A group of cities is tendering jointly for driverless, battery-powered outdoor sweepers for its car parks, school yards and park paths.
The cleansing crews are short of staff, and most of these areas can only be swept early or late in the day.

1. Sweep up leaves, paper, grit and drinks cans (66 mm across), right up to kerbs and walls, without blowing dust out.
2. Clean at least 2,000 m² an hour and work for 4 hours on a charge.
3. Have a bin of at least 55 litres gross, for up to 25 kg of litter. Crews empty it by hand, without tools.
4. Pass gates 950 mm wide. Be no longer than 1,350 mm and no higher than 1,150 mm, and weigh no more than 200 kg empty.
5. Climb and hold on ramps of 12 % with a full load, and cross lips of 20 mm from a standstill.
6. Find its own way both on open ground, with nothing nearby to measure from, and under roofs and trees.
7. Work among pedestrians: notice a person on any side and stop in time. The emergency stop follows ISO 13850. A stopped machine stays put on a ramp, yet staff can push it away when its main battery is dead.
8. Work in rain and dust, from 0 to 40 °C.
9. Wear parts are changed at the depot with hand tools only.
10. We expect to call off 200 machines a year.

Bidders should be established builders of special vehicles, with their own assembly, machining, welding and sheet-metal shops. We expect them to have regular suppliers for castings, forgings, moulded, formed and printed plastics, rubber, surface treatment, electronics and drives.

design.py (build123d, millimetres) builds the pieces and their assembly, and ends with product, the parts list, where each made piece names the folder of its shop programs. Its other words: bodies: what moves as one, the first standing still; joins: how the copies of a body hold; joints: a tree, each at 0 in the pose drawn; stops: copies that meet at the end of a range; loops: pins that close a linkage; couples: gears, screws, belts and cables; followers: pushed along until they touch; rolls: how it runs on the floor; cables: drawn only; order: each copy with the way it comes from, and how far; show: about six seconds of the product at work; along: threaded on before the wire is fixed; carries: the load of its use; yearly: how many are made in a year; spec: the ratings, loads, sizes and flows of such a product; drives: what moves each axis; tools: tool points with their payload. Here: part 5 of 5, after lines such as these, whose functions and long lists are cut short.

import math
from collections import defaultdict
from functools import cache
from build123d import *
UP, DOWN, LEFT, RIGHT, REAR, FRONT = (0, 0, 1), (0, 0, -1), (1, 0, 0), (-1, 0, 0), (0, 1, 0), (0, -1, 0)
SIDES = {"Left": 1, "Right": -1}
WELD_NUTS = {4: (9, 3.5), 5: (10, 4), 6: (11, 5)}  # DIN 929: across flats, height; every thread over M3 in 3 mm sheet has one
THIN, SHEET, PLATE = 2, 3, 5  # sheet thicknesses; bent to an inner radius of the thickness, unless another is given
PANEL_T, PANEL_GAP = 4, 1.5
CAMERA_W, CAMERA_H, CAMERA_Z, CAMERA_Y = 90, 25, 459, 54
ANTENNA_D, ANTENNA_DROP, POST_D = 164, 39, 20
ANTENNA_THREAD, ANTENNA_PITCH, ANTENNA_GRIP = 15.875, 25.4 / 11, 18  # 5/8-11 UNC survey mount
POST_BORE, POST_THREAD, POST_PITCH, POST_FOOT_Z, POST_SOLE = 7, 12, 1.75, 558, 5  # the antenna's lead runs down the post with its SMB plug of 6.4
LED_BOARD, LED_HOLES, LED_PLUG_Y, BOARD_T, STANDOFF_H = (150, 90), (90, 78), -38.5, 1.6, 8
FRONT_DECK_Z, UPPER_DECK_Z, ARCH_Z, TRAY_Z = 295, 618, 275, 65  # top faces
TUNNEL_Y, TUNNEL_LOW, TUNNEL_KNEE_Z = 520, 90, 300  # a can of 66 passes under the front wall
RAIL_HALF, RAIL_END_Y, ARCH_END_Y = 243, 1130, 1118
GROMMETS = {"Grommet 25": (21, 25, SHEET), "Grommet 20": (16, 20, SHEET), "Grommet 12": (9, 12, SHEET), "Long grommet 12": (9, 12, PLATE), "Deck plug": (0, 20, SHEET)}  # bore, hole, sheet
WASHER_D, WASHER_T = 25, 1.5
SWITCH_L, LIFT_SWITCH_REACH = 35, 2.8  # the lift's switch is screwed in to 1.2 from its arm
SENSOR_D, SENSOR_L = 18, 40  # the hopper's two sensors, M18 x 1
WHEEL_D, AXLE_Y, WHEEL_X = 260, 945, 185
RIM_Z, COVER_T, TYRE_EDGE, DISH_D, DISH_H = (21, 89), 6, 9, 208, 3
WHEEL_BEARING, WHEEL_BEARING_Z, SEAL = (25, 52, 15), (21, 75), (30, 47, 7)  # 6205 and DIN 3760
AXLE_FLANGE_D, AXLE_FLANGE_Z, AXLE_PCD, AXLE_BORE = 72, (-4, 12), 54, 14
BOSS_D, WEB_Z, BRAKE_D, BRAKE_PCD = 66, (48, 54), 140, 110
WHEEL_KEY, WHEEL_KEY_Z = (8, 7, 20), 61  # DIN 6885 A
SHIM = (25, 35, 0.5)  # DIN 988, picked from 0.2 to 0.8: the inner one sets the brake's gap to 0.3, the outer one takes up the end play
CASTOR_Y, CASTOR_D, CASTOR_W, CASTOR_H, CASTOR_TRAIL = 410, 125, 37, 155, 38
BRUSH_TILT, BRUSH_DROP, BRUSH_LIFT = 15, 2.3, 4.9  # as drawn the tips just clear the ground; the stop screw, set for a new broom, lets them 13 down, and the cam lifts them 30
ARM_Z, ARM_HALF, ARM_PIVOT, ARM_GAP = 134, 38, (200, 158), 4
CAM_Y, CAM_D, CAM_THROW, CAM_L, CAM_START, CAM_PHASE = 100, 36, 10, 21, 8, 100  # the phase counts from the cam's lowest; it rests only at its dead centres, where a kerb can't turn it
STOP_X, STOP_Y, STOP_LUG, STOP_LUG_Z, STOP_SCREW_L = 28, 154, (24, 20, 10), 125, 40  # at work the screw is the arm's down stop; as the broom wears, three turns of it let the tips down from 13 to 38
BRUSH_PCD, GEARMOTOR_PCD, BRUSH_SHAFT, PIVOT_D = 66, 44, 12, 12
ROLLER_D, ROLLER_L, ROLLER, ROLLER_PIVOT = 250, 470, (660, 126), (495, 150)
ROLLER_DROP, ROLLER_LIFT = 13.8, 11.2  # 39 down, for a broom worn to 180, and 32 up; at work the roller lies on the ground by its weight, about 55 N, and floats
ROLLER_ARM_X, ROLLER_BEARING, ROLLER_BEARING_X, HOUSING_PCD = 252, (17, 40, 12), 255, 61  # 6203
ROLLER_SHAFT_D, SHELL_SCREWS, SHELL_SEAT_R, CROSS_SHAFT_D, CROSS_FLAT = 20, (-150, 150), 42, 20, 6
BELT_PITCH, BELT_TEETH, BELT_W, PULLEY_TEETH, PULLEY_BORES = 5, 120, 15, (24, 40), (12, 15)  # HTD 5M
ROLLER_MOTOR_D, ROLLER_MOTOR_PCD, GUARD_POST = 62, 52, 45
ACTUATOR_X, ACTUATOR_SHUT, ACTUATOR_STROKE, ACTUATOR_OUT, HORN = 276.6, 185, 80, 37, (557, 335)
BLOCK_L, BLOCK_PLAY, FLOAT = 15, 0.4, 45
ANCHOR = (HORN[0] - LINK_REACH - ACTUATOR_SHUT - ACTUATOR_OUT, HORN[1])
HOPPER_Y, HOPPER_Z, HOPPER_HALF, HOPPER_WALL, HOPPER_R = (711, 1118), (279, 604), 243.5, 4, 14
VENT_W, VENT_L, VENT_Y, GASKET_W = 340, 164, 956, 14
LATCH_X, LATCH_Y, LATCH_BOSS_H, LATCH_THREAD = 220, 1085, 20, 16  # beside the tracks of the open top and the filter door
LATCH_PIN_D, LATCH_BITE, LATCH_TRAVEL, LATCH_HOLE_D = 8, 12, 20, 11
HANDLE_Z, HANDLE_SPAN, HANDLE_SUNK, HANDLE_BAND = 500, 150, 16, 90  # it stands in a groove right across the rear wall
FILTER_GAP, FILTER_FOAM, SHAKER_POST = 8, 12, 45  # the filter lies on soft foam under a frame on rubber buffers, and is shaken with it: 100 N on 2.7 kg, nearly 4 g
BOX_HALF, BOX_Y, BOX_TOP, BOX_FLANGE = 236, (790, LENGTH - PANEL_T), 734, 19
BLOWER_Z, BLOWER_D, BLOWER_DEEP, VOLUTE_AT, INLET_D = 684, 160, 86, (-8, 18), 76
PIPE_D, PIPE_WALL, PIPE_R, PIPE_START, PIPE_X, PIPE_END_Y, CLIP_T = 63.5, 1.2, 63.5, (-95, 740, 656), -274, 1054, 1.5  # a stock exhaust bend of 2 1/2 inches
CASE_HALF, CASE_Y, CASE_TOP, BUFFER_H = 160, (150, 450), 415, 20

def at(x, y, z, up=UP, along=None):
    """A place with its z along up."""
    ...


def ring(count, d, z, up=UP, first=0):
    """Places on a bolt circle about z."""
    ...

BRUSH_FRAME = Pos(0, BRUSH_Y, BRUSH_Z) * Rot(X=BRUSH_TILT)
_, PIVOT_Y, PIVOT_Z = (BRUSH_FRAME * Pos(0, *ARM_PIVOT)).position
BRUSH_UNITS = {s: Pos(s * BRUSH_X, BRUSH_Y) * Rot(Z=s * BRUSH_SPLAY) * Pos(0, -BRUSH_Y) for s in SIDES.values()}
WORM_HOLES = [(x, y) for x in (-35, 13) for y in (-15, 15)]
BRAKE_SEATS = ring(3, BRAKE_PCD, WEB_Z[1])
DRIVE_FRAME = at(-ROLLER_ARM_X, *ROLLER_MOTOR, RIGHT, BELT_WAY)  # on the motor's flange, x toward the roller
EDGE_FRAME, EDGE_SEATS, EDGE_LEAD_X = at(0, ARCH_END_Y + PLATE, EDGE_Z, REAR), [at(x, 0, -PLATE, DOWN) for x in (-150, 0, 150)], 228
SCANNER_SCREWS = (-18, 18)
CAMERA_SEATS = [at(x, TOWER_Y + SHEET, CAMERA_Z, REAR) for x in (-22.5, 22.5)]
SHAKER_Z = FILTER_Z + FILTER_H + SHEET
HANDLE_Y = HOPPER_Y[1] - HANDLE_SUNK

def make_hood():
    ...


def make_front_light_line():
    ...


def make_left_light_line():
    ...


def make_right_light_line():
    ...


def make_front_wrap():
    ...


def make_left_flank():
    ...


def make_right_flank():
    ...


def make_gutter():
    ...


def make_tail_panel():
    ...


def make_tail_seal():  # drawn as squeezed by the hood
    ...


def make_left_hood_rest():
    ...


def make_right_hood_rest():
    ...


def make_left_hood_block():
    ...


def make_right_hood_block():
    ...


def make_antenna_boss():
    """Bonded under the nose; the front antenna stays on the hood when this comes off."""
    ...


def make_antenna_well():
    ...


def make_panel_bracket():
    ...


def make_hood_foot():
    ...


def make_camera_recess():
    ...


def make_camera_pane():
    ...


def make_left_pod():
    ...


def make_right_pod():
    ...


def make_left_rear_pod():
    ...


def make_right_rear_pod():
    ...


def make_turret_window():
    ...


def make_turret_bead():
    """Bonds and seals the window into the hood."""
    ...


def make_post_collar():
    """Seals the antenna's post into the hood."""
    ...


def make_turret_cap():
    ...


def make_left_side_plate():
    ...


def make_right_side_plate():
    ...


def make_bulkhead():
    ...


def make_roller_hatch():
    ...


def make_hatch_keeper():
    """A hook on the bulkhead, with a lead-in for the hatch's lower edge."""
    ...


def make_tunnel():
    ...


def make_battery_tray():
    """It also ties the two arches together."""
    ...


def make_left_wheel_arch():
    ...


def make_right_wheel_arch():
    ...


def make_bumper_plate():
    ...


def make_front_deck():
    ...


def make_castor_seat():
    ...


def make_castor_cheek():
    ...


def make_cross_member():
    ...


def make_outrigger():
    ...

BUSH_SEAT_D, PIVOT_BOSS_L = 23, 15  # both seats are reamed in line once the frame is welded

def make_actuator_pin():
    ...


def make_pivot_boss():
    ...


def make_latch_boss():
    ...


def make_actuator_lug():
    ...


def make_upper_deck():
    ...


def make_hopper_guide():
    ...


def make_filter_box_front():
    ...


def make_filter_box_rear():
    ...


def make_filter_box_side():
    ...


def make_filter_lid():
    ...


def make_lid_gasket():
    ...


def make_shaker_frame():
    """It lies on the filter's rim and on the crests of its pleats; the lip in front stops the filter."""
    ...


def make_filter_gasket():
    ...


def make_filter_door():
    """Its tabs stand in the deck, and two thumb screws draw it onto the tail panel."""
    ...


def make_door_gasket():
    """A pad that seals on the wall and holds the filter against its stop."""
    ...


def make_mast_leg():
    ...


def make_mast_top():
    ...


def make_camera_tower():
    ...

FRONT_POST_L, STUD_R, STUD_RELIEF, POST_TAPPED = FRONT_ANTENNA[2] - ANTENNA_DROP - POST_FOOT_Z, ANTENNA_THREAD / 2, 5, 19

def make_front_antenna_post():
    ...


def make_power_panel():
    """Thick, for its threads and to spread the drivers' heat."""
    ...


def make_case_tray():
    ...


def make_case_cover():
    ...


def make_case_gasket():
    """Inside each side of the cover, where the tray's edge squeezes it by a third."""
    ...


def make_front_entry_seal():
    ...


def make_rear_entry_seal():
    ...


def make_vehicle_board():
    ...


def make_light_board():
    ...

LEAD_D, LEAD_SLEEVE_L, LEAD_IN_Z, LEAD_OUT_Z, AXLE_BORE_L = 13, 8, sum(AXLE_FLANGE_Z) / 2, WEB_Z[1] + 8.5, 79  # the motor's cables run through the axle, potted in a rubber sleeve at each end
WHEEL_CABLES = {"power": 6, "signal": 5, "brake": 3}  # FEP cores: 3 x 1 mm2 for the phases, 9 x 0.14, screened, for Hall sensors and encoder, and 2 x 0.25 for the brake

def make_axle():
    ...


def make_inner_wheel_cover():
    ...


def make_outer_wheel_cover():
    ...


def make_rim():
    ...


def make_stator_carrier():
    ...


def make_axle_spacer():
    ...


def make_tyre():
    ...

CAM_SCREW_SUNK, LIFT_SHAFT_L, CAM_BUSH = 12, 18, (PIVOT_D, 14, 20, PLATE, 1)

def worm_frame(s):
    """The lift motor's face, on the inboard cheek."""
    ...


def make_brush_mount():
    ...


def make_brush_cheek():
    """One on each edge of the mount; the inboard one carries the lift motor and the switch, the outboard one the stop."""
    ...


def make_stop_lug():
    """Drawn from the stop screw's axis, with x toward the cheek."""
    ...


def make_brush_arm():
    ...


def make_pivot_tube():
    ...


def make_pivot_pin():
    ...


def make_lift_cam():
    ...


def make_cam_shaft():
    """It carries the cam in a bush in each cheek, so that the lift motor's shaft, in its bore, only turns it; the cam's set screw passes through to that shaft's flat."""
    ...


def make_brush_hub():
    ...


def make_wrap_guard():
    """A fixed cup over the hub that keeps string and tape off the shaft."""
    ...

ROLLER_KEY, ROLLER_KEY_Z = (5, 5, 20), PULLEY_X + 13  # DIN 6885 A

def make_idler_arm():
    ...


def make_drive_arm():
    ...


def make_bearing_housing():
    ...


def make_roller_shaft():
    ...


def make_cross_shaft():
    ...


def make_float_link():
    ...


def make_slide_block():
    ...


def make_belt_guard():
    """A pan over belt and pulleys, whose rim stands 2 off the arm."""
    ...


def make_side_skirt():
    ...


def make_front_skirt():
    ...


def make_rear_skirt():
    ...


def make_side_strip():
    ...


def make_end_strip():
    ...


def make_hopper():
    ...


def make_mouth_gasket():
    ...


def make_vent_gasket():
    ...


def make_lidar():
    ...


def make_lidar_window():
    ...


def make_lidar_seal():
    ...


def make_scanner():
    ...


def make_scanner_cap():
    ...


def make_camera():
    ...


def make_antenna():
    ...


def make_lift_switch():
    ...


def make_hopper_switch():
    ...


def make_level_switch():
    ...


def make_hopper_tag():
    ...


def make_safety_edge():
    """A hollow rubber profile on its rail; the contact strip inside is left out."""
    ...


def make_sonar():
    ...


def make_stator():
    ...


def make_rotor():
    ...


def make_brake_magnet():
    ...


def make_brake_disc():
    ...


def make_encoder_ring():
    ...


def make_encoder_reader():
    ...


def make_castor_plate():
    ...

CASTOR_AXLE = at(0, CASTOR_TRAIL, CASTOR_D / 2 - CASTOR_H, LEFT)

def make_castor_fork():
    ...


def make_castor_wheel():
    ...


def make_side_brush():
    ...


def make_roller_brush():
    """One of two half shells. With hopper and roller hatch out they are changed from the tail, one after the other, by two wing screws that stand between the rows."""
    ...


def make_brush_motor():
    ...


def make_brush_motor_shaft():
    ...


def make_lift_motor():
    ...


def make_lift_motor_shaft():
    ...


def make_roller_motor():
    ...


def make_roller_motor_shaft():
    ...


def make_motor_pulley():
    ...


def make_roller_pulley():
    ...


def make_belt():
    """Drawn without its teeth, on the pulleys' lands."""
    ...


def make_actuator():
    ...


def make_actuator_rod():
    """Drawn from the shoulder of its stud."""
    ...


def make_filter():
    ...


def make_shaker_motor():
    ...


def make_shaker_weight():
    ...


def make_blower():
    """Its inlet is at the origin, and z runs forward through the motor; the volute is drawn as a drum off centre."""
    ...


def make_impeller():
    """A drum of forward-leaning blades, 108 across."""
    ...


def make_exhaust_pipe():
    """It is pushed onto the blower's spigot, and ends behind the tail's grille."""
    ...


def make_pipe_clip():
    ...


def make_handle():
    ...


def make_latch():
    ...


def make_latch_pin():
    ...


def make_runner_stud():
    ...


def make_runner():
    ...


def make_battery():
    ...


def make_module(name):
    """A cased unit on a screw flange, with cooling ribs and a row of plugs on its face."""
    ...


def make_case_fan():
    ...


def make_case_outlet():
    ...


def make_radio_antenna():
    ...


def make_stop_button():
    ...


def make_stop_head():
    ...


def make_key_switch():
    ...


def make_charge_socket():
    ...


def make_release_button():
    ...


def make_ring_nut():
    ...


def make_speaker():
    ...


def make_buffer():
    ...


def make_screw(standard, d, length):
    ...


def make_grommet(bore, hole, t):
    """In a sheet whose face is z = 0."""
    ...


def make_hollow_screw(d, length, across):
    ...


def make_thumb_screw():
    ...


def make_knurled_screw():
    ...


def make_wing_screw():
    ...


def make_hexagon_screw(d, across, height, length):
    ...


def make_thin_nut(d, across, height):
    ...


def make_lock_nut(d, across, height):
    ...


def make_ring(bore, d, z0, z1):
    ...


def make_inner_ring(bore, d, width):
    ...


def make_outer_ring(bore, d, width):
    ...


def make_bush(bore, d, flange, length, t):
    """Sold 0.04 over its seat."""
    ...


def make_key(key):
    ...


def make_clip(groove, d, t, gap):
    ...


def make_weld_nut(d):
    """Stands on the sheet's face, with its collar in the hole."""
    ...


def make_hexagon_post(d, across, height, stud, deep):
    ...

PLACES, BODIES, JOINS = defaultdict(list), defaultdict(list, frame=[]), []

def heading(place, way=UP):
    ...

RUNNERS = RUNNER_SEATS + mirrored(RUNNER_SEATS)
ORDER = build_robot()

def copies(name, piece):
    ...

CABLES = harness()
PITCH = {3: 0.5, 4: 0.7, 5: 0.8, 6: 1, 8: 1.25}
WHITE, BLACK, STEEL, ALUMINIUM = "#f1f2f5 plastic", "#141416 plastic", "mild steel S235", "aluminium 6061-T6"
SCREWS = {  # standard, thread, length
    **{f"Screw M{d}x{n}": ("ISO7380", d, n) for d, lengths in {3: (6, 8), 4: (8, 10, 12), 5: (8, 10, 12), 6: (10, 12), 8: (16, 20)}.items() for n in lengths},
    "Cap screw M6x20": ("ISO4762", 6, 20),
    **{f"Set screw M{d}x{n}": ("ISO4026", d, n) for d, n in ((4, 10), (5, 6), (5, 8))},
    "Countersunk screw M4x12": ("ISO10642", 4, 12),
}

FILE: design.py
MODULE_NAMES = {
    "Fuse holder": ("sealed fuse block 58 V, IP65, with minus bar: 30 A wheels, 20 A roller and blower, 20 A charging, 15 A converters", 140),
    "Contactor": ("two sealed DC contactors 80 V 100 A in series on one base, with precharge, mirror contacts and 24 V coils", 720),
    "Safety relay": ("configurable safety relay 24 V in an IP65 case: sixteen two-channel inputs, contactor monitoring, 4 NO of 10 A", 420),
    "Converter 24 V": ("potted DC-DC converter 48 to 24 V, 15 A, IP67, outputs fused 10, 7.5 and 5 A", 520),
    "Wheel driver": ("dual brushless servo driver 48 V, IP65, 2 x 25 A peak, encoder inputs, brake outputs on their own 24 V input, CAN", 680),
    "Brush driver": ("dual DC motor driver 24 V, IP65, 2 x 10 A, current sensing, CAN", 240),
    "Converter 12 V": ("potted DC-DC converter 48 to 12 V, 10 A, IP67", 280),
    "Roller driver": ("dual brushless driver 48 V, IP65, 2 x 15 A, CAN", 390),
    "Brake supply": ("sealed 24 V back-up supply, 5 A, with a LiFePO4 battery of 1.5 Ah, its charger, protection and thermistor", 520),
    "Brake terminal": ("sealed diode terminal block 24 V 5 A, IP65: two decoupled inputs, two coil outputs with varistors", 90),
    "Computer": ("navigation computer 12 V 40 W, for air up to 70 C, with inertial unit, Ethernet, USB, CAN, a 3 W speaker amplifier and three fused 12 V outputs", 1250),
    "Satellite receiver": ("dual-antenna RTK satellite receiver 12 V 3 W", 220),
    "Router": ("cellular and Wi-Fi router 12 V 8 W, with a 6-port Ethernet switch that passes up to 42 W on to five ports", 330),
}


def made(material, finish, *names, **more):
    return {name: {"folder": name.lower().replace(" ", "_"), "material": material, "finish": finish, **more} for name in names}


def bought(name, parts, **more):
    """One unit as sold; each of its parts has a material, a finish, grams, and its threads if it has any."""
    return {piece: {"bought": name, **dict(zip(("material", "finish", "grams", "threads"), facts)), **more} for piece, facts in parts.items()}


def threads(seats, d, length, start=0, male=False, pitch=None):
    return [{"male": male, "d": d, "pitch": pitch or PITCH[d], "from": point(seat * Pos(Z=-start)), "to": point(seat * Pos(Z=-start - length))} for seat in seats]


def point(place):
    return [round(v, 3) for v in place.position]


def hinge(name, on, place, way=UP, **more):
    """A hinge about the place's z that moves the body of the same name."""
    return {"name": name, "type": "hinge", "on": on, "moves": name, "at": point(place), "axis": heading(place, way), **more}


def slide(name, on, place, travel, **more):
    return {**hinge(name, on, place, **more), "type": "slide", "range": travel}


def drive(joint, fixed, moving, rated, peak, speed, **more):
    return {"joint": joint, "by": [fixed, moving], "rated": rated, "peak": peak, "speed": speed, **more}


PIECES = {
    **made("ASA", WHITE, "Hood", "Tail panel", "Turret cap"),
    **made("ASA", BLACK, "Front wrap", "Left flank", "Right flank"),
    **made("PC", "#0b1030 plastic", "Turret window"),
    **made("PA12", "#f1f2f5 paint", "Camera recess"),
    **made("PA12", BLACK, "Left pod", "Right pod", "Left rear pod", "Right rear pod", "Hood foot", "Left hood rest", "Right hood rest", "Left hood block", "Right hood block", "Antenna boss", "Antenna well", "Slide block", "Gutter"),
    **made("acrylic", "clear", "Camera pane"),
    **made("HDPE", BLACK, "Hopper"),
    **made(STEEL, "#1c1c1e paint", "Left side plate", "Right side plate", "Bulkhead", "Tunnel", "Left wheel arch", "Right wheel arch", "Front deck", "Castor seat", "Castor cheek",
           "Outrigger", "Pivot boss", "Actuator lug", "Upper deck", "Filter box front", "Filter box rear", "Filter box side", "Latch boss", "Mast leg", "Mast top",
           "Camera tower", "Brush mount", "Brush cheek", "Brush arm", "Pivot tube", "Idler arm", "Drive arm", "Shaker frame", "Side strip", "End strip", "Battery tray",
           "Hatch keeper", "Hopper guide", "Stop lug", "Bumper plate"),
    **made("aluminium 5052-H32", "aluminium", "Panel bracket", "Filter lid", "Power panel", "Case tray", "Case cover", "Belt guard", "Roller hatch", "Filter door"),
    **made(ALUMINIUM, "#232427 anodised", "Inner wheel cover", "Outer wheel cover", "Rim", "Front antenna post", "Brush hub", "Wrap guard"),
    **made(ALUMINIUM, "aluminium", "Stator carrier", "Bearing housing"),
    **made("structural steel S355", "#1c1c1e paint", "Actuator pin"),
    **made("steel C45", "zinc steel", "Axle", "Axle spacer", "Roller shaft", "Cross shaft", "Pivot pin", "Lift cam", "Cam shaft", "Float link"),
    **made("rubber NR", "#55565a rubber", "Tyre"),
    **made("rubber EPDM", "black rubber", "Front skirt", "Rear skirt", "Side skirt", "Front entry seal", "Rear entry seal"),
    **made("foam", "black foam", "Mouth gasket", "Vent gasket", "Lid gasket", "Filter gasket", "Door gasket", "Case gasket"),
    **made("FR4", "green", "Vehicle board", "Light board"),
    **made(STEEL, "#1c1c1e paint", "Cross member"),
    **bought("flexible LED neon strip in PVC, 6 x 8, cyan, 24 V 10 W, 1.4 m", {"Front light line": ("PVC", "#10c8ff plastic", 76)}),
    **bought("flexible LED neon strip in PVC, 6 x 8, cyan, 24 V 5 W, 0.7 m, left feed", {"Left light line": ("PVC", "#10c8ff plastic", 37)}),
    **bought("flexible LED neon strip in PVC, 6 x 8, cyan, 24 V 5 W, 0.7 m, right feed", {"Right light line": ("PVC", "#10c8ff plastic", 37)}),
    **bought("polyurethane adhesive sealant, black", {"Turret bead": ("rubber", "black rubber", 10)}),
    **bought("polyurethane sealant, white", {"Post collar": ("rubber", "#f1f2f5 rubber", 1)}),
    **bought("32-line 3D lidar, 12 V 12 W, Ethernet", {"Lidar": ("aluminium", "#151517 paint", 820, threads(ring(4, 76, 0, DOWN, 45), 4, 8)), "Lidar window": ("PC", "#050506 plastic", 50)}),
    **bought("auxiliary 96-line lidar, 12 V 6 W, Ethernet, with two protective-field outputs", {"Scanner": ("PC", "#2a2c30 plastic", 150, threads([at(u, 0, 0, DOWN) for u in SCANNER_SCREWS], 3, 8)), "Scanner cap": ("aluminium", "#f4fbff paint", 50)}),
    **bought("stereo depth camera, USB 3, 5 V 3 W", {"Camera": ("aluminium", "#101012 paint", 72, threads([Pos(0, -CAMERA_Y, -CAMERA_Z) * seat for seat in CAMERA_SEATS], 3, 6, SHEET))}),
    **bought("survey GNSS antenna, 5/8-11 mount, with a lead of 1 m through the mount and an SMB plug", {"Antenna": ("ASA", "#2b2b2d plastic", 400, threads([at(0, 0, -ANTENNA_DROP, DOWN)], ANTENNA_THREAD, ANTENNA_GRIP + 3, pitch=ANTENNA_PITCH))}),
    **bought("inductive proximity switch M8 x 1, range 2 mm, 24 V PNP, with lock nut",
             {"Lift switch": ("stainless steel", "steel", 18, threads([at(0, 0, LIFT_SWITCH_REACH)], 8, 30, male=True, pitch=1))}),
    **bought("coded RFID safety switch M18 x 1, on within 10 mm and off beyond 15, 24 V, two safety outputs, with lock nut",
             {"Hopper switch": ("stainless steel", "steel", 45, threads([Location()], SENSOR_D, 30, male=True, pitch=1))}),
    **bought("coded tag 34 x 14 for an RFID interlock, passive", {"Hopper tag": ("PA6", "yellow plastic", 3)}),
    **bought("ultrasonic level switch M18 x 1, IP67, range 30 to 400 mm, set to 200, 24 V PNP, with lock nut",
             {"Level switch": ("stainless steel", "steel", 40, threads([Location()], SENSOR_D, 30, male=True, pitch=1))}),
    **bought("pressure-sensitive safety edge 35 x 35 x 472, EPDM on an aluminium rail, overtravel 24, 24 V, two channels",
             {"Safety edge": ("aluminium", "black rubber", 450, threads(EDGE_SEATS, 5, 7, PLATE))}),
    **bought("ultrasonic safety sensor, IP67, 110 x 40 degrees, protective field to 400 mm, 24 V 1 W, two safety outputs", {"Sonar": ("PA6", "black plastic", 30)}),
    **bought("frameless outer-rotor torque motor 216 x 30, 48 V, 22 N m, 45 N m peak, 90 rpm, Hall sensors", {"Stator": ("steel", "copper", 2900), "Rotor": ("steel", "steel", 1080)}),
    **bought("spring-applied brake 140, 24 V 25 W, 30 N m", {"Brake magnet": ("steel", "zinc steel", 1500, threads(BRAKE_SEATS, 5, 9, WEB_Z[1] - WEB_Z[0])), "Brake disc": ("steel", "steel", 310)}),
    **bought("magnetic ring encoder 80, 4096 lines, 5 V", {"Encoder ring": ("steel", "dark grey plastic", 90), "Encoder reader": ("PA6", "black plastic", 15)}),
    **bought("sealed ball bearing 6205-2RS C4, 25 x 52 x 15", {"Wheel inner ring": ("steel", "steel", 40), "Wheel outer ring": ("steel", "steel", 88)}),
    **bought("sealed ball bearing 6203-2RS, 17 x 40 x 12", {"Roller inner ring": ("steel", "steel", 20), "Roller outer ring": ("steel", "steel", 45)}),
    **bought("cable grommet, bore 16, for a 20 hole in 3 mm sheet", {"Grommet 20": ("rubber", "black rubber", 2)}),
    **bought("cable grommet, bore 9, for a 12 hole in 5 mm plate", {"Long grommet 12": ("rubber", "black rubber", 1)}),
    **bought("cable grommet, bore 21, for a 25 hole in 3 mm sheet", {"Grommet 25": ("rubber", "black rubber", 3)}),
    **bought("blind grommet for a 20 hole in 3 mm sheet", {"Deck plug": ("rubber", "black rubber", 2)}),
    **bought("rubber cable sleeve, bore 11, for a 13 hole, 8 long", {"Lead sleeve": ("rubber", "black rubber", 1)}),
    **bought("rubber blanking plug for a 14 bore", {"Axle plug": ("rubber", "black rubber", 1)}),
    **bought("cable grommet, bore 9, for a 12 hole in 3 mm sheet", {"Grommet 12": ("rubber", "black rubber", 1)}),
    **bought("radial lip seal DIN 3760 AS 30 x 47 x 7, NBR", {"Shaft seal": ("rubber", "black rubber", 16)}),
    **bought("shaft circlip DIN 471 25 x 1.2, groove 23.9 x 1.3", {"Circlip": ("spring steel", "blackened steel", 2)}, flexible=True),
    **bought("shim ring DIN 988 25 x 35 x 0.5", {"Shim": ("steel", "bright steel", 2)}),
    **bought("round-ended key DIN 6885 A 8 x 7 x 20", {"Wheel key": ("steel C45", "bright steel", 8)}),
    **bought("round-ended key DIN 6885 A 5 x 5 x 20", {"Roller key": ("steel C45", "bright steel", 4)}),
    **bought("swivelling plate castor, polyurethane wheel 125 x 37, holes 80 x 60, 200 kg",
             {"Castor plate": ("steel", "zinc steel", 304), "Castor fork": ("steel", "zinc steel", 430), "Castor wheel": ("polyurethane", "dark grey plastic", 358)}),
    **bought("side broom 420, polypropylene bristles on a 156 disc", {"Side brush": ("PP", "#18181a plastic", 950)}),
    **bought("half shell of a split roller broom 250 x 470, four rows of polypropylene bristles, bore 20", {"Roller brush": ("PP", "#18181a plastic", 1800)}),
    **bought("sealed planetary gear motor 24 V 50 W, 60 rpm, 5 N m, shaft 12 with key", {"Brush motor": ("steel", "black paint", 1700, threads(ring(4, GEARMOTOR_PCD, 0, UP, 45), 5, 10)), "Brush motor shaft": ("steel", "steel", 35)}),
    **bought("self-locking worm gear motor 24 V 15 W, 10 rpm, 3.5 N m, shaft 8", {"Lift motor": ("zinc", "zinc", 390, threads([at(u, v, 0) for u, v in WORM_HOLES], 4, 6)), "Lift motor shaft": ("steel", "steel", 19)}),
    **bought("brushless planetary gear motor 62 mm, 48 V 250 W, 4:1, 750 rpm, 3 N m, shaft 12 with key",
             {"Roller motor": ("steel", "black paint", 2600, threads(ring(4, ROLLER_MOTOR_PCD, 0, UP, 45), 5, 10)), "Roller motor shaft": ("steel", "steel", 68)}),
    **bought("timing pulley HTD 5M, 24 teeth, 15 mm belt, bore 12, keyway", {"Motor pulley": ("aluminium", "aluminium", 65, threads([at(14, 0, 4, LEFT)], 5, 8))}),
    **bought("timing pulley HTD 5M, 40 teeth, 15 mm belt, bore 15, keyway", {"Roller pulley": ("aluminium", "aluminium", 176, threads([at(20, 0, 4, LEFT)], 5, 10))}),
    **bought(f"timing belt round-tooth {BELT_PITCH} mm, {BELT_W} wide, endless, {BELT_PITCH * BELT_TEETH} long, {BELT_TEETH} teeth", {"Belt": ("rubber", "black rubber", 30)}, flexible=True),
    **bought("linear actuator with end switches and position signal (PNP Hall pulses), 24 V 24 W, 500 N, 10 mm/s, stroke 80, rod end M8",
             {"Actuator": ("aluminium", "aluminium", 720), "Actuator rod": ("stainless steel", "steel", 270, threads([at(0, 0, 10)], 8, 10, male=True))}),
    **bought("stud roller 50 x 16, polyamide on a sealed ball bearing, stud M8",
             {"Runner stud": ("steel", "zinc steel", 20, threads([Location()], 8, 8, male=True)), "Runner": ("PA6", "white plastic", 45)}),
    **{f"Weld nut M{d}": {"bought": f"hexagon weld nut DIN 929 M{d}, plain steel", "material": STEEL, "finish": "#1c1c1e paint", "grams": d / 2, "threads": threads([at(0, 0, height)], d, height + 0.6)}
       for d, (_, height) in WELD_NUTS.items()},
    **bought("hollow hexagon screw M12 x 20, bore 7", {"Hollow screw": ("stainless steel", "steel", 20, threads([Location()], POST_THREAD, 20, male=True, pitch=POST_PITCH))}),
    **bought("hollow antenna mounting screw 5/8-11 x 22, bore 7", {"Antenna screw": ("stainless steel", "steel", 48, threads([Location()], ANTENNA_THREAD, 22, male=True, pitch=ANTENNA_PITCH))}),
    **bought("knurled thumb screw DIN 464 M5 x 16, stainless", {"Thumb screw": ("stainless steel", "steel", 17, threads([Location()], 5, 16, male=True))}),
    **bought("flat knurled screw DIN 653 M5 x 10, stainless", {"Knurled screw": ("stainless steel", "steel", 11, threads([Location()], 5, 10, male=True))}),
    **bought("wing screw DIN 316 M6 x 40, stainless, with a nylon locking patch", {"Wing screw": ("stainless steel", "steel", 16, threads([Location()], 6, 40, male=True))}),
    **bought("hexagon standoff M6 x 45, male-female, 10 across flats, steel",
             {"Shaker post": ("steel", "zinc steel", 27, threads([Location()], 6, 8, male=True) + threads([at(0, 0, SHAKER_POST)], 6, 20))}),
    **bought("hexagon standoff M5 x 45, male-female, 8 across flats, steel",
             {"Guard post": ("steel", "zinc steel", 18, threads([Location()], 5, PLATE, male=True) + threads([at(0, 0, GUARD_POST)], 5, 12))}),
    **bought("flanged plain bush 12 x 14 x 9, flange 20, plastic", {"Pivot bush": ("acetal (POM)", "dark grey plastic", 1)}),
    **bought("flanged plain bush 12 x 14 x 5, flange 20, plastic", {"Cam bush": ("acetal (POM)", "dark grey plastic", 1)}),
    **bought("flanged plain bush 20 x 23 x 16.5, flange 30, plastic", {"Roller bush": ("acetal (POM)", "dark grey plastic", 3)}),
    **bought("large or penny washer M6, 25 x 1.5, zinc steel", {"Large washer": ("steel", "zinc steel", 5)}),
    **bought("pleated polyester panel filter 370 x 200 x 62, 1.1 m2, with a grip in its frame", {"Filter": ("PET", "white plastic", 1050)}),
    **bought("vibration motor 24 V 20 W, 3000 rpm, 100 N", {"Shaker motor": ("steel", "zinc steel", 420), "Shaker weight": ("steel", "steel", 175)}),
    **bought("brushless blower motor 48 V 200 W, 6000 rpm, with forward-curved impeller and volute, 270 m3/h at 1 kPa", {"Blower": ("aluminium", "aluminium", 1700), "Impeller": ("aluminium", "aluminium", 150)}),
    **bought("stainless exhaust bend 90 degrees, 63.5 x 1.2, radius 1 D, with plain legs cut to 115 and 250", {"Exhaust pipe": ("stainless steel", "steel", 870)}),
    **bought("pipe clip 63, rubber lined", {"Pipe clip": ("steel", "zinc steel", 50)}),
    **bought("bridge handle 150, polyamide", {"Handle": ("PA6", "black plastic", 35)}),
    **{piece: facts for name, rest in (("Latch", "with"), ("Catch", "without")) for piece, facts in bought(
        f"long-stroke index plunger M16x1.5, pin 8, travel 20, {rest} rest position, with a 24 V sensor for the pin",
        {name: ("steel", "blackened steel", 45, threads([Location()], LATCH_THREAD, LATCH_BOSS_H + SHEET, male=True, pitch=1.5)), f"{name} pin": ("steel", "black plastic", 32)}).items()},
    **bought("sealed LiFePO4 battery 51.2 V 50 Ah, IP65, with 60 A fuse, management board, protection, thermistors and CAN", {"Battery": ("steel", "dark grey paint", 24000)}),
    **{name: {"bought": sold_as, "material": "aluminium", "finish": "dark grey paint", "grams": grams} for name, (sold_as, grams) in MODULE_NAMES.items()},
    **bought("latching emergency stop switch 22 mm, two NC channels",
             {"Stop button": ("PA6", "yellow plastic", 45, threads([Location()], 22, 11, male=True, pitch=1.5)), "Stop head": ("PC", "red plastic", 12)}),
    **bought("key switch 22 mm, 2 positions, 3 NO", {"Key switch": ("PA6", "chrome", 70, threads([Location()], 22, 11, male=True, pitch=1.5))}),
    **bought("push button 22 mm, momentary, 2 NO, IP65", {"Release button": ("PA6", "blue plastic", 35, threads([Location()], 22, 11, male=True, pitch=1.5))}),
    **bought("filter fan 12 V 4 W, 40 m3/h, IP54", {"Case fan": ("ABS", "dark grey plastic", 150)}),
    **bought("outlet filter 104 x 104, IP54", {"Case outlet": ("ABS", "dark grey plastic", 50)}),
    **bought("cellular and Wi-Fi puck antenna with twin lead", {"Radio antenna": ("ASA", "black plastic", 90)}),
    **bought("EPDM sponge strip 4 x 4, self-adhesive, 0.9 m", {"Tail seal": ("foam", "black foam", 4)}),
    **bought("V-ring seal for a 103 shaft, EPDM", {"Lidar seal": ("rubber EPDM", "black rubber", 7)}),
    **bought("charge socket 22 mm, 60 V 20 A, with cap and two contacts that the plug opens", {"Charge socket": ("PA6", "black plastic", 35, threads([Location()], 22, 11, male=True, pitch=1.5))}),
    **bought("ring nut M22 x 1.5", {"Ring nut": ("PA6", "black plastic", 2, threads([Location()], 22, 6, PANEL_T, pitch=1.5))}),
    **bought("waterproof loudspeaker 50 mm, 8 ohm 3 W", {"Speaker": ("ABS", "black plastic", 40)}),
    **bought("rubber buffer mount 20 x 20 M6, stud 18 mm and tapped hole",
             {"Buffer": ("rubber", "black rubber", 20, threads([Location()], 6, 18, male=True) + threads([at(0, 0, BUFFER_H)], 6, 8))}),
    **{name: {"bought": f"{standard} M{d}x{n}"} for name, (standard, d, n) in SCREWS.items()},

    **{name: {"bought": standard} for name, standard in {
        "Lock nut M4": "ISO10511 M4", "Lock nut M6": "ISO7040 M6", "Lock nut M8": "ISO7040 M8", "E-clip": "DIN6799 9", "Small E-clip": "DIN6799 5", "Tapping screw": "TAPPING 4.2x13",
        "Stop screw": f"ISO4017 M8x{STOP_SCREW_L}", "Thin nut M8": "ISO4035 M8", "Standoff": "STANDOFF M3x8", "Clinch stud": "STUD M4x12", "Insert": "INSERT M5x8"}.items()},
}
PIECES["Front antenna post"]["threads"] = threads([at(0, 0, FRONT_POST_L + ANTENNA_GRIP)], ANTENNA_THREAD, ANTENNA_GRIP - 5, male=True, pitch=ANTENNA_PITCH)

JOINTS = [
    hinge("castor fork", "frame", at(0, CASTOR_Y, CASTOR_H)),
    hinge("castor wheel", "castor fork", at(0, CASTOR_Y, CASTOR_H) * CASTOR_AXLE),
    hinge("roller arms", "frame", at(0, *ROLLER_PIVOT, LEFT), range=[-ROLLER_DROP - 0.1, ROLLER_LIFT + 0.1]),
    hinge("actuator", "frame", at(-ACTUATOR_X, *ANCHOR, LEFT), range=[-4, 3]),
    slide("actuator rod", "actuator", at(-ACTUATOR_X, *HORN, REAR), [-ACTUATOR_OUT, ACTUATOR_STROKE - ACTUATOR_OUT], after={"float": 0}),  # the roller's weight keeps the block on its stop
    slide("float", "actuator rod", at(-ACTUATOR_X, *HORN, REAR), [-FLOAT, 0], after={"actuator rod": FLOAT - ACTUATOR_OUT}, holds_by="load"),  # the ground lifts the roller, and it falls back
    hinge("roller", "roller arms", at(0, *ROLLER, RIGHT)),
    hinge("roller motor", "roller arms", DRIVE_FRAME),
    hinge("fan", "frame", at(0, BOX_Y[0], BLOWER_Z, FRONT)),
    hinge("shaker", "frame", at(0, VENT_Y, SHAKER_Z + 23, LEFT)),
    slide("hopper", "frame", at(0, HANDLE_Y, HANDLE_Z, REAR), [0, RAIL_END_Y - HOPPER_Y[0]], comes_out=True, after={"left latch": LATCH_TRAVEL, "right latch": LATCH_TRAVEL}),
    *(hinge(f"runner {k}", "frame", seat) for k, seat in enumerate(RUNNERS, 1)),
]
DRIVES = [
    drive("actuator rod", "Actuator-1", "Actuator rod-1", 500, 500, 10),
    drive("roller motor", "Roller motor-1", "Roller motor shaft-1", 3, 6, 4500),
    drive("fan", "Blower-1", "Impeller-1", 0.3, 0.6, 36000),
    drive("shaker", "Shaker motor-1", "Shaker weight-1", 0.06, 0.15, 18000),
]
FOLLOWERS = []
for k, (name, s) in enumerate((("left", 1), ("right", -1)), 1):
    centre = BRUSH_UNITS[s]
    JOINTS += [
        hinge(f"{name} wheel", "frame", at(s * (WHEEL_X + sum(RIM_Z) / 2), AXLE_Y, WHEEL_D / 2, LEFT)),
        hinge(f"{name} cam", "frame", centre * worm_frame(s), (0, 0, s), range=[-CAM_PHASE, 180 - CAM_PHASE]),
        hinge(f"{name} brush arm", "frame", centre * at(0, PIVOT_Y, PIVOT_Z, RIGHT), range=[-BRUSH_DROP, BRUSH_LIFT]),
        hinge(f"{name} brush", f"{name} brush arm", centre * BRUSH_FRAME * Pos(Z=ARM_Z), (0, 0, -s)),
        slide(f"{name} latch", "frame", at(s * LATCH_X, LATCH_Y, UPPER_DECK_Z), [0, LATCH_TRAVEL]),
    ]
    DRIVES += [
        drive(f"{name} wheel", f"Stator-{k}", f"Rotor-{k}", 22, 45, 540, brake=True),
        drive(f"{name} cam", f"Lift motor-{k}", f"Lift motor shaft-{k}", 3.5, 7, 60),
        drive(f"{name} brush", f"Brush motor-{k}", f"Brush motor shaft-{k}", 5, 10, 360),  # the driver limits it to 4 A
    ]
    FOLLOWERS.append({"joint": f"{name} brush arm", "between": [f"Brush arm-{k}", f"Lift cam-{k}"], "toward": -1})


def brooms_at(cam, rod):
    return {"left cam": cam, "right cam": cam, "actuator rod": rod, "float": 0}


def sweep_on(distance, turns):
    return {"roll": distance, "left brush": 360 * turns, "right brush": 360 * turns, "roller motor": 1200 * turns, "fan": 1800 * turns}


if __name__ == "__main__":
    assembly = Compound(children=[
        *copies("Hood", make_hood()),  # Hood
        *copies("Tail panel", make_tail_panel()),  # Tail panel
        *copies("Turret cap", make_turret_cap()),  # Turret cap
        *copies("Front wrap", make_front_wrap()),  # Front wrap
        *copies("Left flank", make_left_flank()),  # Left flank
        *copies("Right flank", make_right_flank()),  # Right flank
        *copies("Turret window", make_turret_window()),  # Turret window
        *copies("Camera recess", make_camera_recess()),  # Camera recess
        *copies("Left pod", make_left_pod()),  # Left pod
        *copies("Right pod", make_right_pod()),  # Right pod
        *copies("Left rear pod", make_left_rear_pod()),  # Left rear pod
        *copies("Right rear pod", make_right_rear_pod()),  # Right rear pod
        *copies("Hood foot", make_hood_foot()),  # Hood foot
        *copies("Left hood rest", make_left_hood_rest()),  # Left hood rest
        *copies("Right hood rest", make_right_hood_rest()),  # Right hood rest
        *copies("Left hood block", make_left_hood_block()),  # Left hood block
        *copies("Right hood block", make_right_hood_block()),  # Right hood block
        *copies("Antenna boss", make_antenna_boss()),  # Antenna boss
        *copies("Antenna well", make_antenna_well()),  # Antenna well
        *copies("Slide block", make_slide_block()),  # Slide block
        *copies("Gutter", make_gutter()),  # Gutter
        *copies("Camera pane", make_camera_pane()),  # Camera pane
        *copies("Hopper", make_hopper()),  # Hopper
        *copies("Left side plate", make_left_side_plate()),  # Left side plate
        *copies("Right side plate", make_right_side_plate()),  # Right side plate
        *copies("Bulkhead", make_bulkhead()),  # Bulkhead
        *copies("Tunnel", make_tunnel()),  # Tunnel
        *copies("Left wheel arch", make_left_wheel_arch()),  # Left wheel arch
        *copies("Right wheel arch", make_right_wheel_arch()),  # Right wheel arch
        *copies("Front deck", make_front_deck()),  # Front deck
        *copies("Castor seat", make_castor_seat()),  # Castor seat
        *copies("Castor cheek", make_castor_cheek()),  # Castor cheek
        *copies("Cross member", make_cross_member()),  # Cross member
        *copies("Outrigger", make_outrigger()),  # Outrigger
        *copies("Pivot boss", make_pivot_boss()),  # Pivot boss
        *copies("Actuator lug", make_actuator_lug()),  # Actuator lug
        *copies("Upper deck", make_upper_deck()),  # Upper deck
        *copies("Filter box front", make_filter_box_front()),  # Filter box front
        *copies("Filter box rear", make_filter_box_rear()),  # Filter box rear
        *copies("Filter box side", make_filter_box_side()),  # Filter box side
        *copies("Latch boss", make_latch_boss()),  # Latch boss
        *copies("Mast leg", make_mast_leg()),  # Mast leg
        *copies("Mast top", make_mast_top()),  # Mast top
        *copies("Camera tower", make_camera_tower()),  # Camera tower
        *copies("Brush mount", make_brush_mount()),  # Brush mount
        *copies("Brush cheek", make_brush_cheek()),  # Brush cheek
        *copies("Brush arm", make_brush_arm()),  # Brush arm
        *copies("Pivot tube", make_pivot_tube()),  # Pivot tube
        *copies("Idler arm", make_idler_arm()),  # Idler arm
        *copies("Drive arm", make_drive_arm()),  # Drive arm
        *copies("Shaker frame", make_shaker_frame()),  # Shaker frame
        *copies("Side strip", make_side_strip()),  # Side strip
        *copies("End strip", make_end_strip()),  # End strip
        *copies("Battery tray", make_battery_tray()),  # Battery tray
        *copies("Hatch keeper", make_hatch_keeper()),  # Hatch keeper
        *copies("Hopper guide", make_hopper_guide()),  # Hopper guide
        *copies("Stop lug", make_stop_lug()),  # Stop lug
        *copies("Bumper plate", make_bumper_plate()),  # Bumper plate
        *copies("Panel bracket", make_panel_bracket()),  # Panel bracket
        *copies("Filter lid", make_filter_lid()),  # Filter lid
        *copies("Power panel", make_power_panel()),  # Power panel
        *copies("Case tray", make_case_tray()),  # Case tray
        *copies("Case cover", make_case_cover()),  # Case cover
        *copies("Belt guard", make_belt_guard()),  # Belt guard
        *copies("Roller hatch", make_roller_hatch()),  # Roller hatch
        *copies("Filter door", make_filter_door()),  # Filter door
        *copies("Inner wheel cover", make_inner_wheel_cover()),  # Inner wheel cover
        *copies("Outer wheel cover", make_outer_wheel_cover()),  # Outer wheel cover
        *copies("Rim", make_rim()),  # Rim
        *copies("Front antenna post", make_front_antenna_post()),  # Front antenna post
        *copies("Brush hub", make_brush_hub()),  # Brush hub
        *copies("Wrap guard", make_wrap_guard()),  # Wrap guard
        *copies("Stator carrier", make_stator_carrier()),  # Stator carrier
        *copies("Bearing housing", make_bearing_housing()),  # Bearing housing
        *copies("Actuator pin", make_actuator_pin()),  # Actuator pin
        *copies("Axle", make_axle()),  # Axle
        *copies("Axle spacer", make_axle_spacer()),  # Axle spacer
        *copies("Roller shaft", make_roller_shaft()),  # Roller shaft
        *copies("Cross shaft", make_cross_shaft()),  # Cross shaft
        *copies("Pivot pin", make_pivot_pin()),  # Pivot pin
        *copies("Lift cam", make_lift_cam()),  # Lift cam
        *copies("Cam shaft", make_cam_shaft()),  # Cam shaft
        *copies("Float link", make_float_link()),  # Float link
        *copies("Tyre", make_tyre()),  # Tyre
        *copies("Front skirt", make_front_skirt()),  # Front skirt
        *copies("Rear skirt", make_rear_skirt()),  # Rear skirt
        *copies("Side skirt", make_side_skirt()),  # Side skirt
        *copies("Front entry seal", make_front_entry_seal()),  # Front entry seal
        *copies("Rear entry seal", make_rear_entry_seal()),  # Rear entry seal
        *copies("Mouth gasket", make_mouth_gasket()),  # Mouth gasket
        *copies("Vent gasket", make_vent_gasket()),  # Vent gasket
        *copies("Lid gasket", make_lid_gasket()),  # Lid gasket
        *copies("Filter gasket", make_filter_gasket()),  # Filter gasket
        *copies("Door gasket", make_door_gasket()),  # Door gasket
        *copies("Case gasket", make_case_gasket()),  # Case gasket
        *copies("Vehicle board", make_vehicle_board()),  # Vehicle board
        *copies("Light board", make_light_board()),  # Light board
        *copies("Front light line", make_front_light_line()),  # Front light line
        *copies("Left light line", make_left_light_line()),  # Left light line
        *copies("Right light line", make_right_light_line()),  # Right light line
        *copies("Turret bead", make_turret_bead()),  # Turret bead
        *copies("Post collar", make_post_collar()),  # Post collar
        *copies("Lidar", make_lidar()),  # Lidar
        *copies("Lidar window", make_lidar_window()),  # Lidar window
        *copies("Scanner", make_scanner()),  # Scanner
        *copies("Scanner cap", make_scanner_cap()),  # Scanner cap
        *copies("Camera", make_camera()),  # Camera
        *copies("Antenna", make_antenna()),  # Antenna
        *copies("Lift switch", make_lift_switch()),  # Lift switch
        *copies("Hopper switch", make_hopper_switch()),  # Hopper switch
        *copies("Level switch", make_level_switch()),  # Level switch
        *copies("Hopper tag", make_hopper_tag()),  # Hopper tag
        *copies("Safety edge", make_safety_edge()),  # Safety edge
        *copies("Sonar", make_sonar()),  # Sonar
        *copies("Stator", make_stator()),  # Stator
        *copies("Rotor", make_rotor()),  # Rotor
        *copies("Brake magnet", make_brake_magnet()),  # Brake magnet
        *copies("Brake disc", make_brake_disc()),  # Brake disc
        *copies("Encoder ring", make_encoder_ring()),  # Encoder ring
        *copies("Encoder reader", make_encoder_reader()),  # Encoder reader
        *copies("Wheel inner ring", make_inner_ring(*WHEEL_BEARING)),  # Wheel inner ring
        *copies("Wheel outer ring", make_outer_ring(*WHEEL_BEARING)),  # Wheel outer ring
        *copies("Roller inner ring", make_inner_ring(*ROLLER_BEARING)),  # Roller inner ring
        *copies("Roller outer ring", make_outer_ring(*ROLLER_BEARING)),  # Roller outer ring
        *copies("Grommet 20", make_grommet(*GROMMETS["Grommet 20"])),  # Grommet 20
        *copies("Grommet 25", make_grommet(*GROMMETS["Grommet 25"])),  # Grommet 25
        *copies("Deck plug", make_grommet(*GROMMETS["Deck plug"])),  # Deck plug
        *copies("Long grommet 12", make_grommet(*GROMMETS["Long grommet 12"])),  # Long grommet 12
        *copies("Lead sleeve", make_ring(WHEEL_CABLES["power"] + WHEEL_CABLES["signal"], LEAD_D + 0.4, -LEAD_SLEEVE_L, 0)),  # Lead sleeve
        *copies("Axle plug", make_ring(0, AXLE_BORE + 0.4, 0, 5)),  # Axle plug
        *copies("Grommet 12", make_grommet(*GROMMETS["Grommet 12"])),  # Grommet 12
        *copies("Shaft seal", make_ring(SEAL[0], SEAL[1] + 0.25, 0, SEAL[2])),  # Shaft seal
        *copies("Circlip", make_clip(23.9, 29.9, 1.2, 3)),  # Circlip
        *copies("Shim", make_ring(*SHIM[:2], 0, SHIM[2])),  # Shim
        *copies("Wheel key", make_key(WHEEL_KEY)),  # Wheel key
        *copies("Roller key", make_key(ROLLER_KEY)),  # Roller key
        *copies("Castor plate", make_castor_plate()),  # Castor plate
        *copies("Castor fork", make_castor_fork()),  # Castor fork
        *copies("Castor wheel", make_castor_wheel()),  # Castor wheel
        *copies("Side brush", make_side_brush()),  # Side brush
        *copies("Roller brush", make_roller_brush()),  # Roller brush
        *copies("Brush motor", make_brush_motor()),  # Brush motor
        *copies("Brush motor shaft", make_brush_motor_shaft()),  # Brush motor shaft
        *copies("Lift motor", make_lift_motor()),  # Lift motor
        *copies("Lift motor shaft", make_lift_motor_shaft()),  # Lift motor shaft
        *copies("Roller motor", make_roller_motor()),  # Roller motor
        *copies("Roller motor shaft", make_roller_motor_shaft()),  # Roller motor shaft
        *copies("Motor pulley", make_motor_pulley()),  # Motor pulley
        *copies("Roller pulley", make_roller_pulley()),  # Roller pulley
        *copies("Belt", make_belt()),  # Belt
        *copies("Actuator", make_actuator()),  # Actuator
        *copies("Actuator rod", make_actuator_rod()),  # Actuator rod
        *copies("Runner stud", make_runner_stud()),  # Runner stud
        *copies("Runner", make_runner()),  # Runner
        *copies("Weld nut M4", make_weld_nut(4)),  # Weld nut M4
        *copies("Weld nut M5", make_weld_nut(5)),  # Weld nut M5
        *copies("Weld nut M6", make_weld_nut(6)),  # Weld nut M6
        *copies("Hollow screw", make_hollow_screw(POST_THREAD, 20, 17)),  # Hollow screw
        *copies("Antenna screw", make_hollow_screw(ANTENNA_THREAD, 22, 24)),  # Antenna screw
        *copies("Thumb screw", make_thumb_screw()),  # Thumb screw
        *copies("Knurled screw", make_knurled_screw()),  # Knurled screw
        *copies("Wing screw", make_wing_screw()),  # Wing screw
        *copies("Shaker post", make_hexagon_post(6, 10, SHAKER_POST, 8, 20)),  # Shaker post
        *copies("Guard post", make_hexagon_post(5, 8, GUARD_POST, PLATE, 12)),  # Guard post
        *copies("Pivot bush", make_bush(PIVOT_D, 14, 20, 9, 1)),  # Pivot bush
        *copies("Cam bush", make_bush(*CAM_BUSH)),  # Cam bush
        *copies("Roller bush", make_bush(CROSS_SHAFT_D, BUSH_SEAT_D, 30, PIVOT_BOSS_L + 1.5, 1.5)),  # Roller bush
        *copies("Large washer", make_ring(6.4, WASHER_D, 0, WASHER_T)),  # Large washer
        *copies("Filter", make_filter()),  # Filter
        *copies("Shaker motor", make_shaker_motor()),  # Shaker motor
        *copies("Shaker weight", make_shaker_weight()),  # Shaker weight
        *copies("Blower", make_blower()),  # Blower
        *copies("Impeller", make_impeller()),  # Impeller
        *copies("Exhaust pipe", make_exhaust_pipe()),  # Exhaust pipe
        *copies("Pipe clip", make_pipe_clip()),  # Pipe clip
        *copies("Handle", make_handle()),  # Handle
        *copies("Latch", make_latch()),  # Latch
        *copies("Latch pin", make_latch_pin()),  # Latch pin
        *copies("Catch", make_latch()),  # Catch
        *copies("Catch pin", make_latch_pin()),  # Catch pin
        *copies("Battery", make_battery()),  # Battery
        *copies("Fuse holder", make_module("Fuse holder")),  # Fuse holder
        *copies("Contactor", make_module("Contactor")),  # Contactor
        *copies("Safety relay", make_module("Safety relay")),  # Safety relay
        *copies("Converter 24 V", make_module("Converter 24 V")),  # Converter 24 V
        *copies("Wheel driver", make_module("Wheel driver")),  # Wheel driver
        *copies("Brush driver", make_module("Brush driver")),  # Brush driver
        *copies("Converter 12 V", make_module("Converter 12 V")),  # Converter 12 V
        *copies("Roller driver", make_module("Roller driver")),  # Roller driver
        *copies("Brake supply", make_module("Brake supply")),  # Brake supply
        *copies("Brake terminal", make_module("Brake terminal")),  # Brake terminal
        *copies("Computer", make_module("Computer")),  # Computer
        *copies("Satellite receiver", make_module("Satellite receiver")),  # Satellite receiver
        *copies("Router", make_module("Router")),  # Router
        *copies("Stop button", make_stop_button()),  # Stop button
        *copies("Stop head", make_stop_head()),  # Stop head
        *copies("Key switch", make_key_switch()),  # Key switch
        *copies("Release button", make_release_button()),  # Release button
        *copies("Case fan", make_case_fan()),  # Case fan
        *copies("Case outlet", make_case_outlet()),  # Case outlet
        *copies("Radio antenna", make_radio_antenna()),  # Radio antenna
        *copies("Tail seal", make_tail_seal()),  # Tail seal
        *copies("Charge socket", make_charge_socket()),  # Charge socket
        *copies("Ring nut", make_ring_nut()),  # Ring nut
        *copies("Speaker", make_speaker()),  # Speaker
        *copies("Buffer", make_buffer()),  # Buffer
        *copies("Screw M3x6", make_screw(*SCREWS["Screw M3x6"])),  # Screw M3x6
        *copies("Screw M3x8", make_screw(*SCREWS["Screw M3x8"])),  # Screw M3x8
        *copies("Screw M4x8", make_screw(*SCREWS["Screw M4x8"])),  # Screw M4x8
        *copies("Screw M4x10", make_screw(*SCREWS["Screw M4x10"])),  # Screw M4x10
        *copies("Screw M4x12", make_screw(*SCREWS["Screw M4x12"])),  # Screw M4x12
        *copies("Screw M5x8", make_screw(*SCREWS["Screw M5x8"])),  # Screw M5x8
        *copies("Screw M5x10", make_screw(*SCREWS["Screw M5x10"])),  # Screw M5x10
        *copies("Screw M5x12", make_screw(*SCREWS["Screw M5x12"])),  # Screw M5x12
        *copies("Screw M6x10", make_screw(*SCREWS["Screw M6x10"])),  # Screw M6x10
        *copies("Screw M6x12", make_screw(*SCREWS["Screw M6x12"])),  # Screw M6x12
        *copies("Screw M8x16", make_screw(*SCREWS["Screw M8x16"])),  # Screw M8x16
        *copies("Screw M8x20", make_screw(*SCREWS["Screw M8x20"])),  # Screw M8x20
        *copies("Cap screw M6x20", make_screw(*SCREWS["Cap screw M6x20"])),  # Cap screw M6x20
        *copies("Set screw M4x10", make_screw(*SCREWS["Set screw M4x10"])),  # Set screw M4x10
        *copies("Set screw M5x6", make_screw(*SCREWS["Set screw M5x6"])),  # Set screw M5x6
        *copies("Set screw M5x8", make_screw(*SCREWS["Set screw M5x8"])),  # Set screw M5x8
        *copies("Countersunk screw M4x12", make_screw(*SCREWS["Countersunk screw M4x12"])),  # Countersunk screw M4x12
        *copies("Lock nut M4", make_lock_nut(4, 7, 5)),  # Lock nut M4
        *copies("Lock nut M6", make_lock_nut(6, 10, 7)),  # Lock nut M6
        *copies("Lock nut M8", make_lock_nut(8, 13, 9.2)),  # Lock nut M8
        *copies("Stop screw", make_hexagon_screw(8, 13, 5.3, STOP_SCREW_L)),  # Stop screw
        *copies("Thin nut M8", make_thin_nut(8, 13, 4)),  # Thin nut M8
        *copies("E-clip", make_clip(9, 18.5, 1.1, 7.6)),  # E-clip
        *copies("Small E-clip", make_clip(5, 11, 0.7, 4.1)),  # Small E-clip
        *copies("Tapping screw", make_screw("TAPPING", 4.2, 13)),  # Tapping screw
        *copies("Standoff", make_ring(3, 4.2, 0, STANDOFF_H)),  # Standoff
        *copies("Clinch stud", make_ring(0, 4, 0, 12)),  # Clinch stud
        *copies("Insert", make_ring(5, 6, -8, 0)),  # Insert
        *copies("Lidar seal", make_lidar_seal()),  # Lidar seal
    ])

product = {
    "name": "S7 autonomous outdoor sweeper",
    "yearly": 200,
    "pieces": PIECES,
    "bodies": BODIES,
    "joins": JOINS,
    "joints": JOINTS,
    "stops": [{"joint": "float", "at": end, "between": ["Slide block-1", "Float link-1"]} for end in (-FLOAT, 0)]
             + [{"joint": f"{side.lower()} brush arm", "at": -BRUSH_DROP, "between": [f"Brush arm-{k}", f"Stop screw-{k}"]} for k, side in enumerate(SIDES, 1)],
    "loops": [{"between": ["float", "roller arms"], "at": [-ACTUATOR_X, *HORN], "axis": LEFT}],
    "couples": [{"follows": "roller", "drive": "roller motor", "between": ["Roller pulley-1", "Motor pulley-1"], "belt": "Belt-1"}],
    "followers": FOLLOWERS,
    "drives": DRIVES,
    "rolls": {"along": FRONT, "wheels": [["left wheel", "Tyre-1"], ["right wheel", "Tyre-2"], ["castor wheel", "Castor wheel-1"]]},
    "carries": [{"on": ["Hopper-1"], "newtons": 250}],
    "tools": [{"on": "Hopper-1", "at": [0, sum(HOPPER_Y) / 2, HOPPER_Z[0] + HOPPER_WALL], "payload_kg": 25}],
    # Air: in under the skirts, up the chute, through mouth, hopper, vent and filter to the blower, and out by pipe and grille. 270 m3/h keep 30 Pa or more under the skirts,
    # and rise at 0.9 m/s over the roller and 1.7 at the sill, which carries on the leaves and paper that the roller can't throw so far.
    # Rails. 51.2 V: battery with its 60 A fuse, two single cores of 10 mm2 to contactor and fuse block, and two between these. Behind the contactor: 30 A and 2 x 4 mm2 to the
    # wheel driver (2 x 12 A peak), 20 A and 2 x 2.5 to the roller driver (roller 10 A, blower 5 A peak). Ahead of it: 15 A and 2 x 1.5 to both converters, 20 A and 2 x 2.5 to the charge socket.
    # 24 V, 15 A: converter; 7.5 A and 2 x 0.75 to the vehicle board, 5 A and 2 x 0.75 to the brake supply, 10 A and 2 x 1.5 to the safety relay.
    # Two of the relay's contacts feed the brush driver (2 x 4 A peak) and the contactors' coils; the third lies in the supply of the vehicle board's motor outputs, the fourth in that of the brakes.
    # 12 V, 10 A: converter, 2 x 1 mm2 to the computer, whose fused outputs feed router, receiver and case fan; the router feeds the five lidars on their Ethernet cables,
    # the computer the camera on USB, and the speaker from its amplifier. The router's antenna stands on the case, under the plastic hood.
    # Each wheel has a power cable and a signal cable (Hall sensors and encoder) from the wheel driver, and a brake cable (1 A) from the brake terminal, which has two inputs behind diodes.
    # To run: brake supply, the relay's fourth contact, the wheel driver's brake output, terminal. A stop opens that contact, and both brakes close whatever the driver does.
    # To push: brake supply, release button (a contact in each pole), terminal. While it is held, the supply's own battery opens both brakes (2 A, 40 minutes), past relay and driver.
    # The vehicle board's bridges run both lift motors (0.6 A) and the actuator (1 A); its outputs the shaker, the light line and the three light boards;
    # its inputs read the two lift switches, the level switch, the actuator's pulses, and, on one cable, the relay's signals "safe" and "hopper in". CAN joins computer, vehicle board, drivers and battery.
    # The actuator's lead has five FEP cores of 0.25 mm2: two for the motor, and 24 V, pulses and ground for its Hall sensor; the count starts anew on the end switch at each lift.
    # The level switch is read at each shake of the filter, with roller and fan at rest; it reports "full" when the heap is 20 under the sill, whatever its colour.
    # The safety relay reads both stop buttons, key switch, charge socket, hopper switch, safety edge and the protective fields of four corner scanners and two sonars, each on two channels,
    # both latch pins' sensors, and the contactors' mirror contacts. It picks up only with the hopper in and both pins down, which is only so when they stand in their holes.
    # When it drops, every motor loses its supply and the brakes close; computer, vehicle board and lamps stay on.
    # The key's third contact wakes the battery's management board, by two cores of the CAN lead; without it the battery gives no current.
    # But for the battery's, every cable has two cores or more; each ends in a keyed plug or a lug, and is tied to the frame every 150; plugs and ties are left out
    "cables": CABLES,
    "order": ORDER,
    "show": [
        {"light": True, "seconds": 0.3},
        {"move": sweep_on(700, 3), "seconds": 3, "steady": True},
        {"move": brooms_at(180 - CAM_PHASE, -ACTUATOR_OUT), "seconds": 1.2},
        {"move": {"roll": 0, "shaker": 2160}, "seconds": 1.5},
        {"move": brooms_at(0, 0), "seconds": 0.8},
    ],
    "spec": {"size": [1130, None, 1010], "grams": 160000, "volts": 51.2, "watts": 716, "run_hours": 3.5,
             "flows": [{"of": "air", "in": [0, ROLLER[0], TUNNEL_KNEE_Z], "out": [0, VENT_Y, UPPER_DECK_Z], "bore": 60},  # up to the filter, and on from it
                       {"of": "air", "in": [0, BOX_Y[0] + 30, BLOWER_Z], "out": [PIPE_X, PIPE_END_Y - 5, PIPE_START[2]], "bore": 50}]},
}
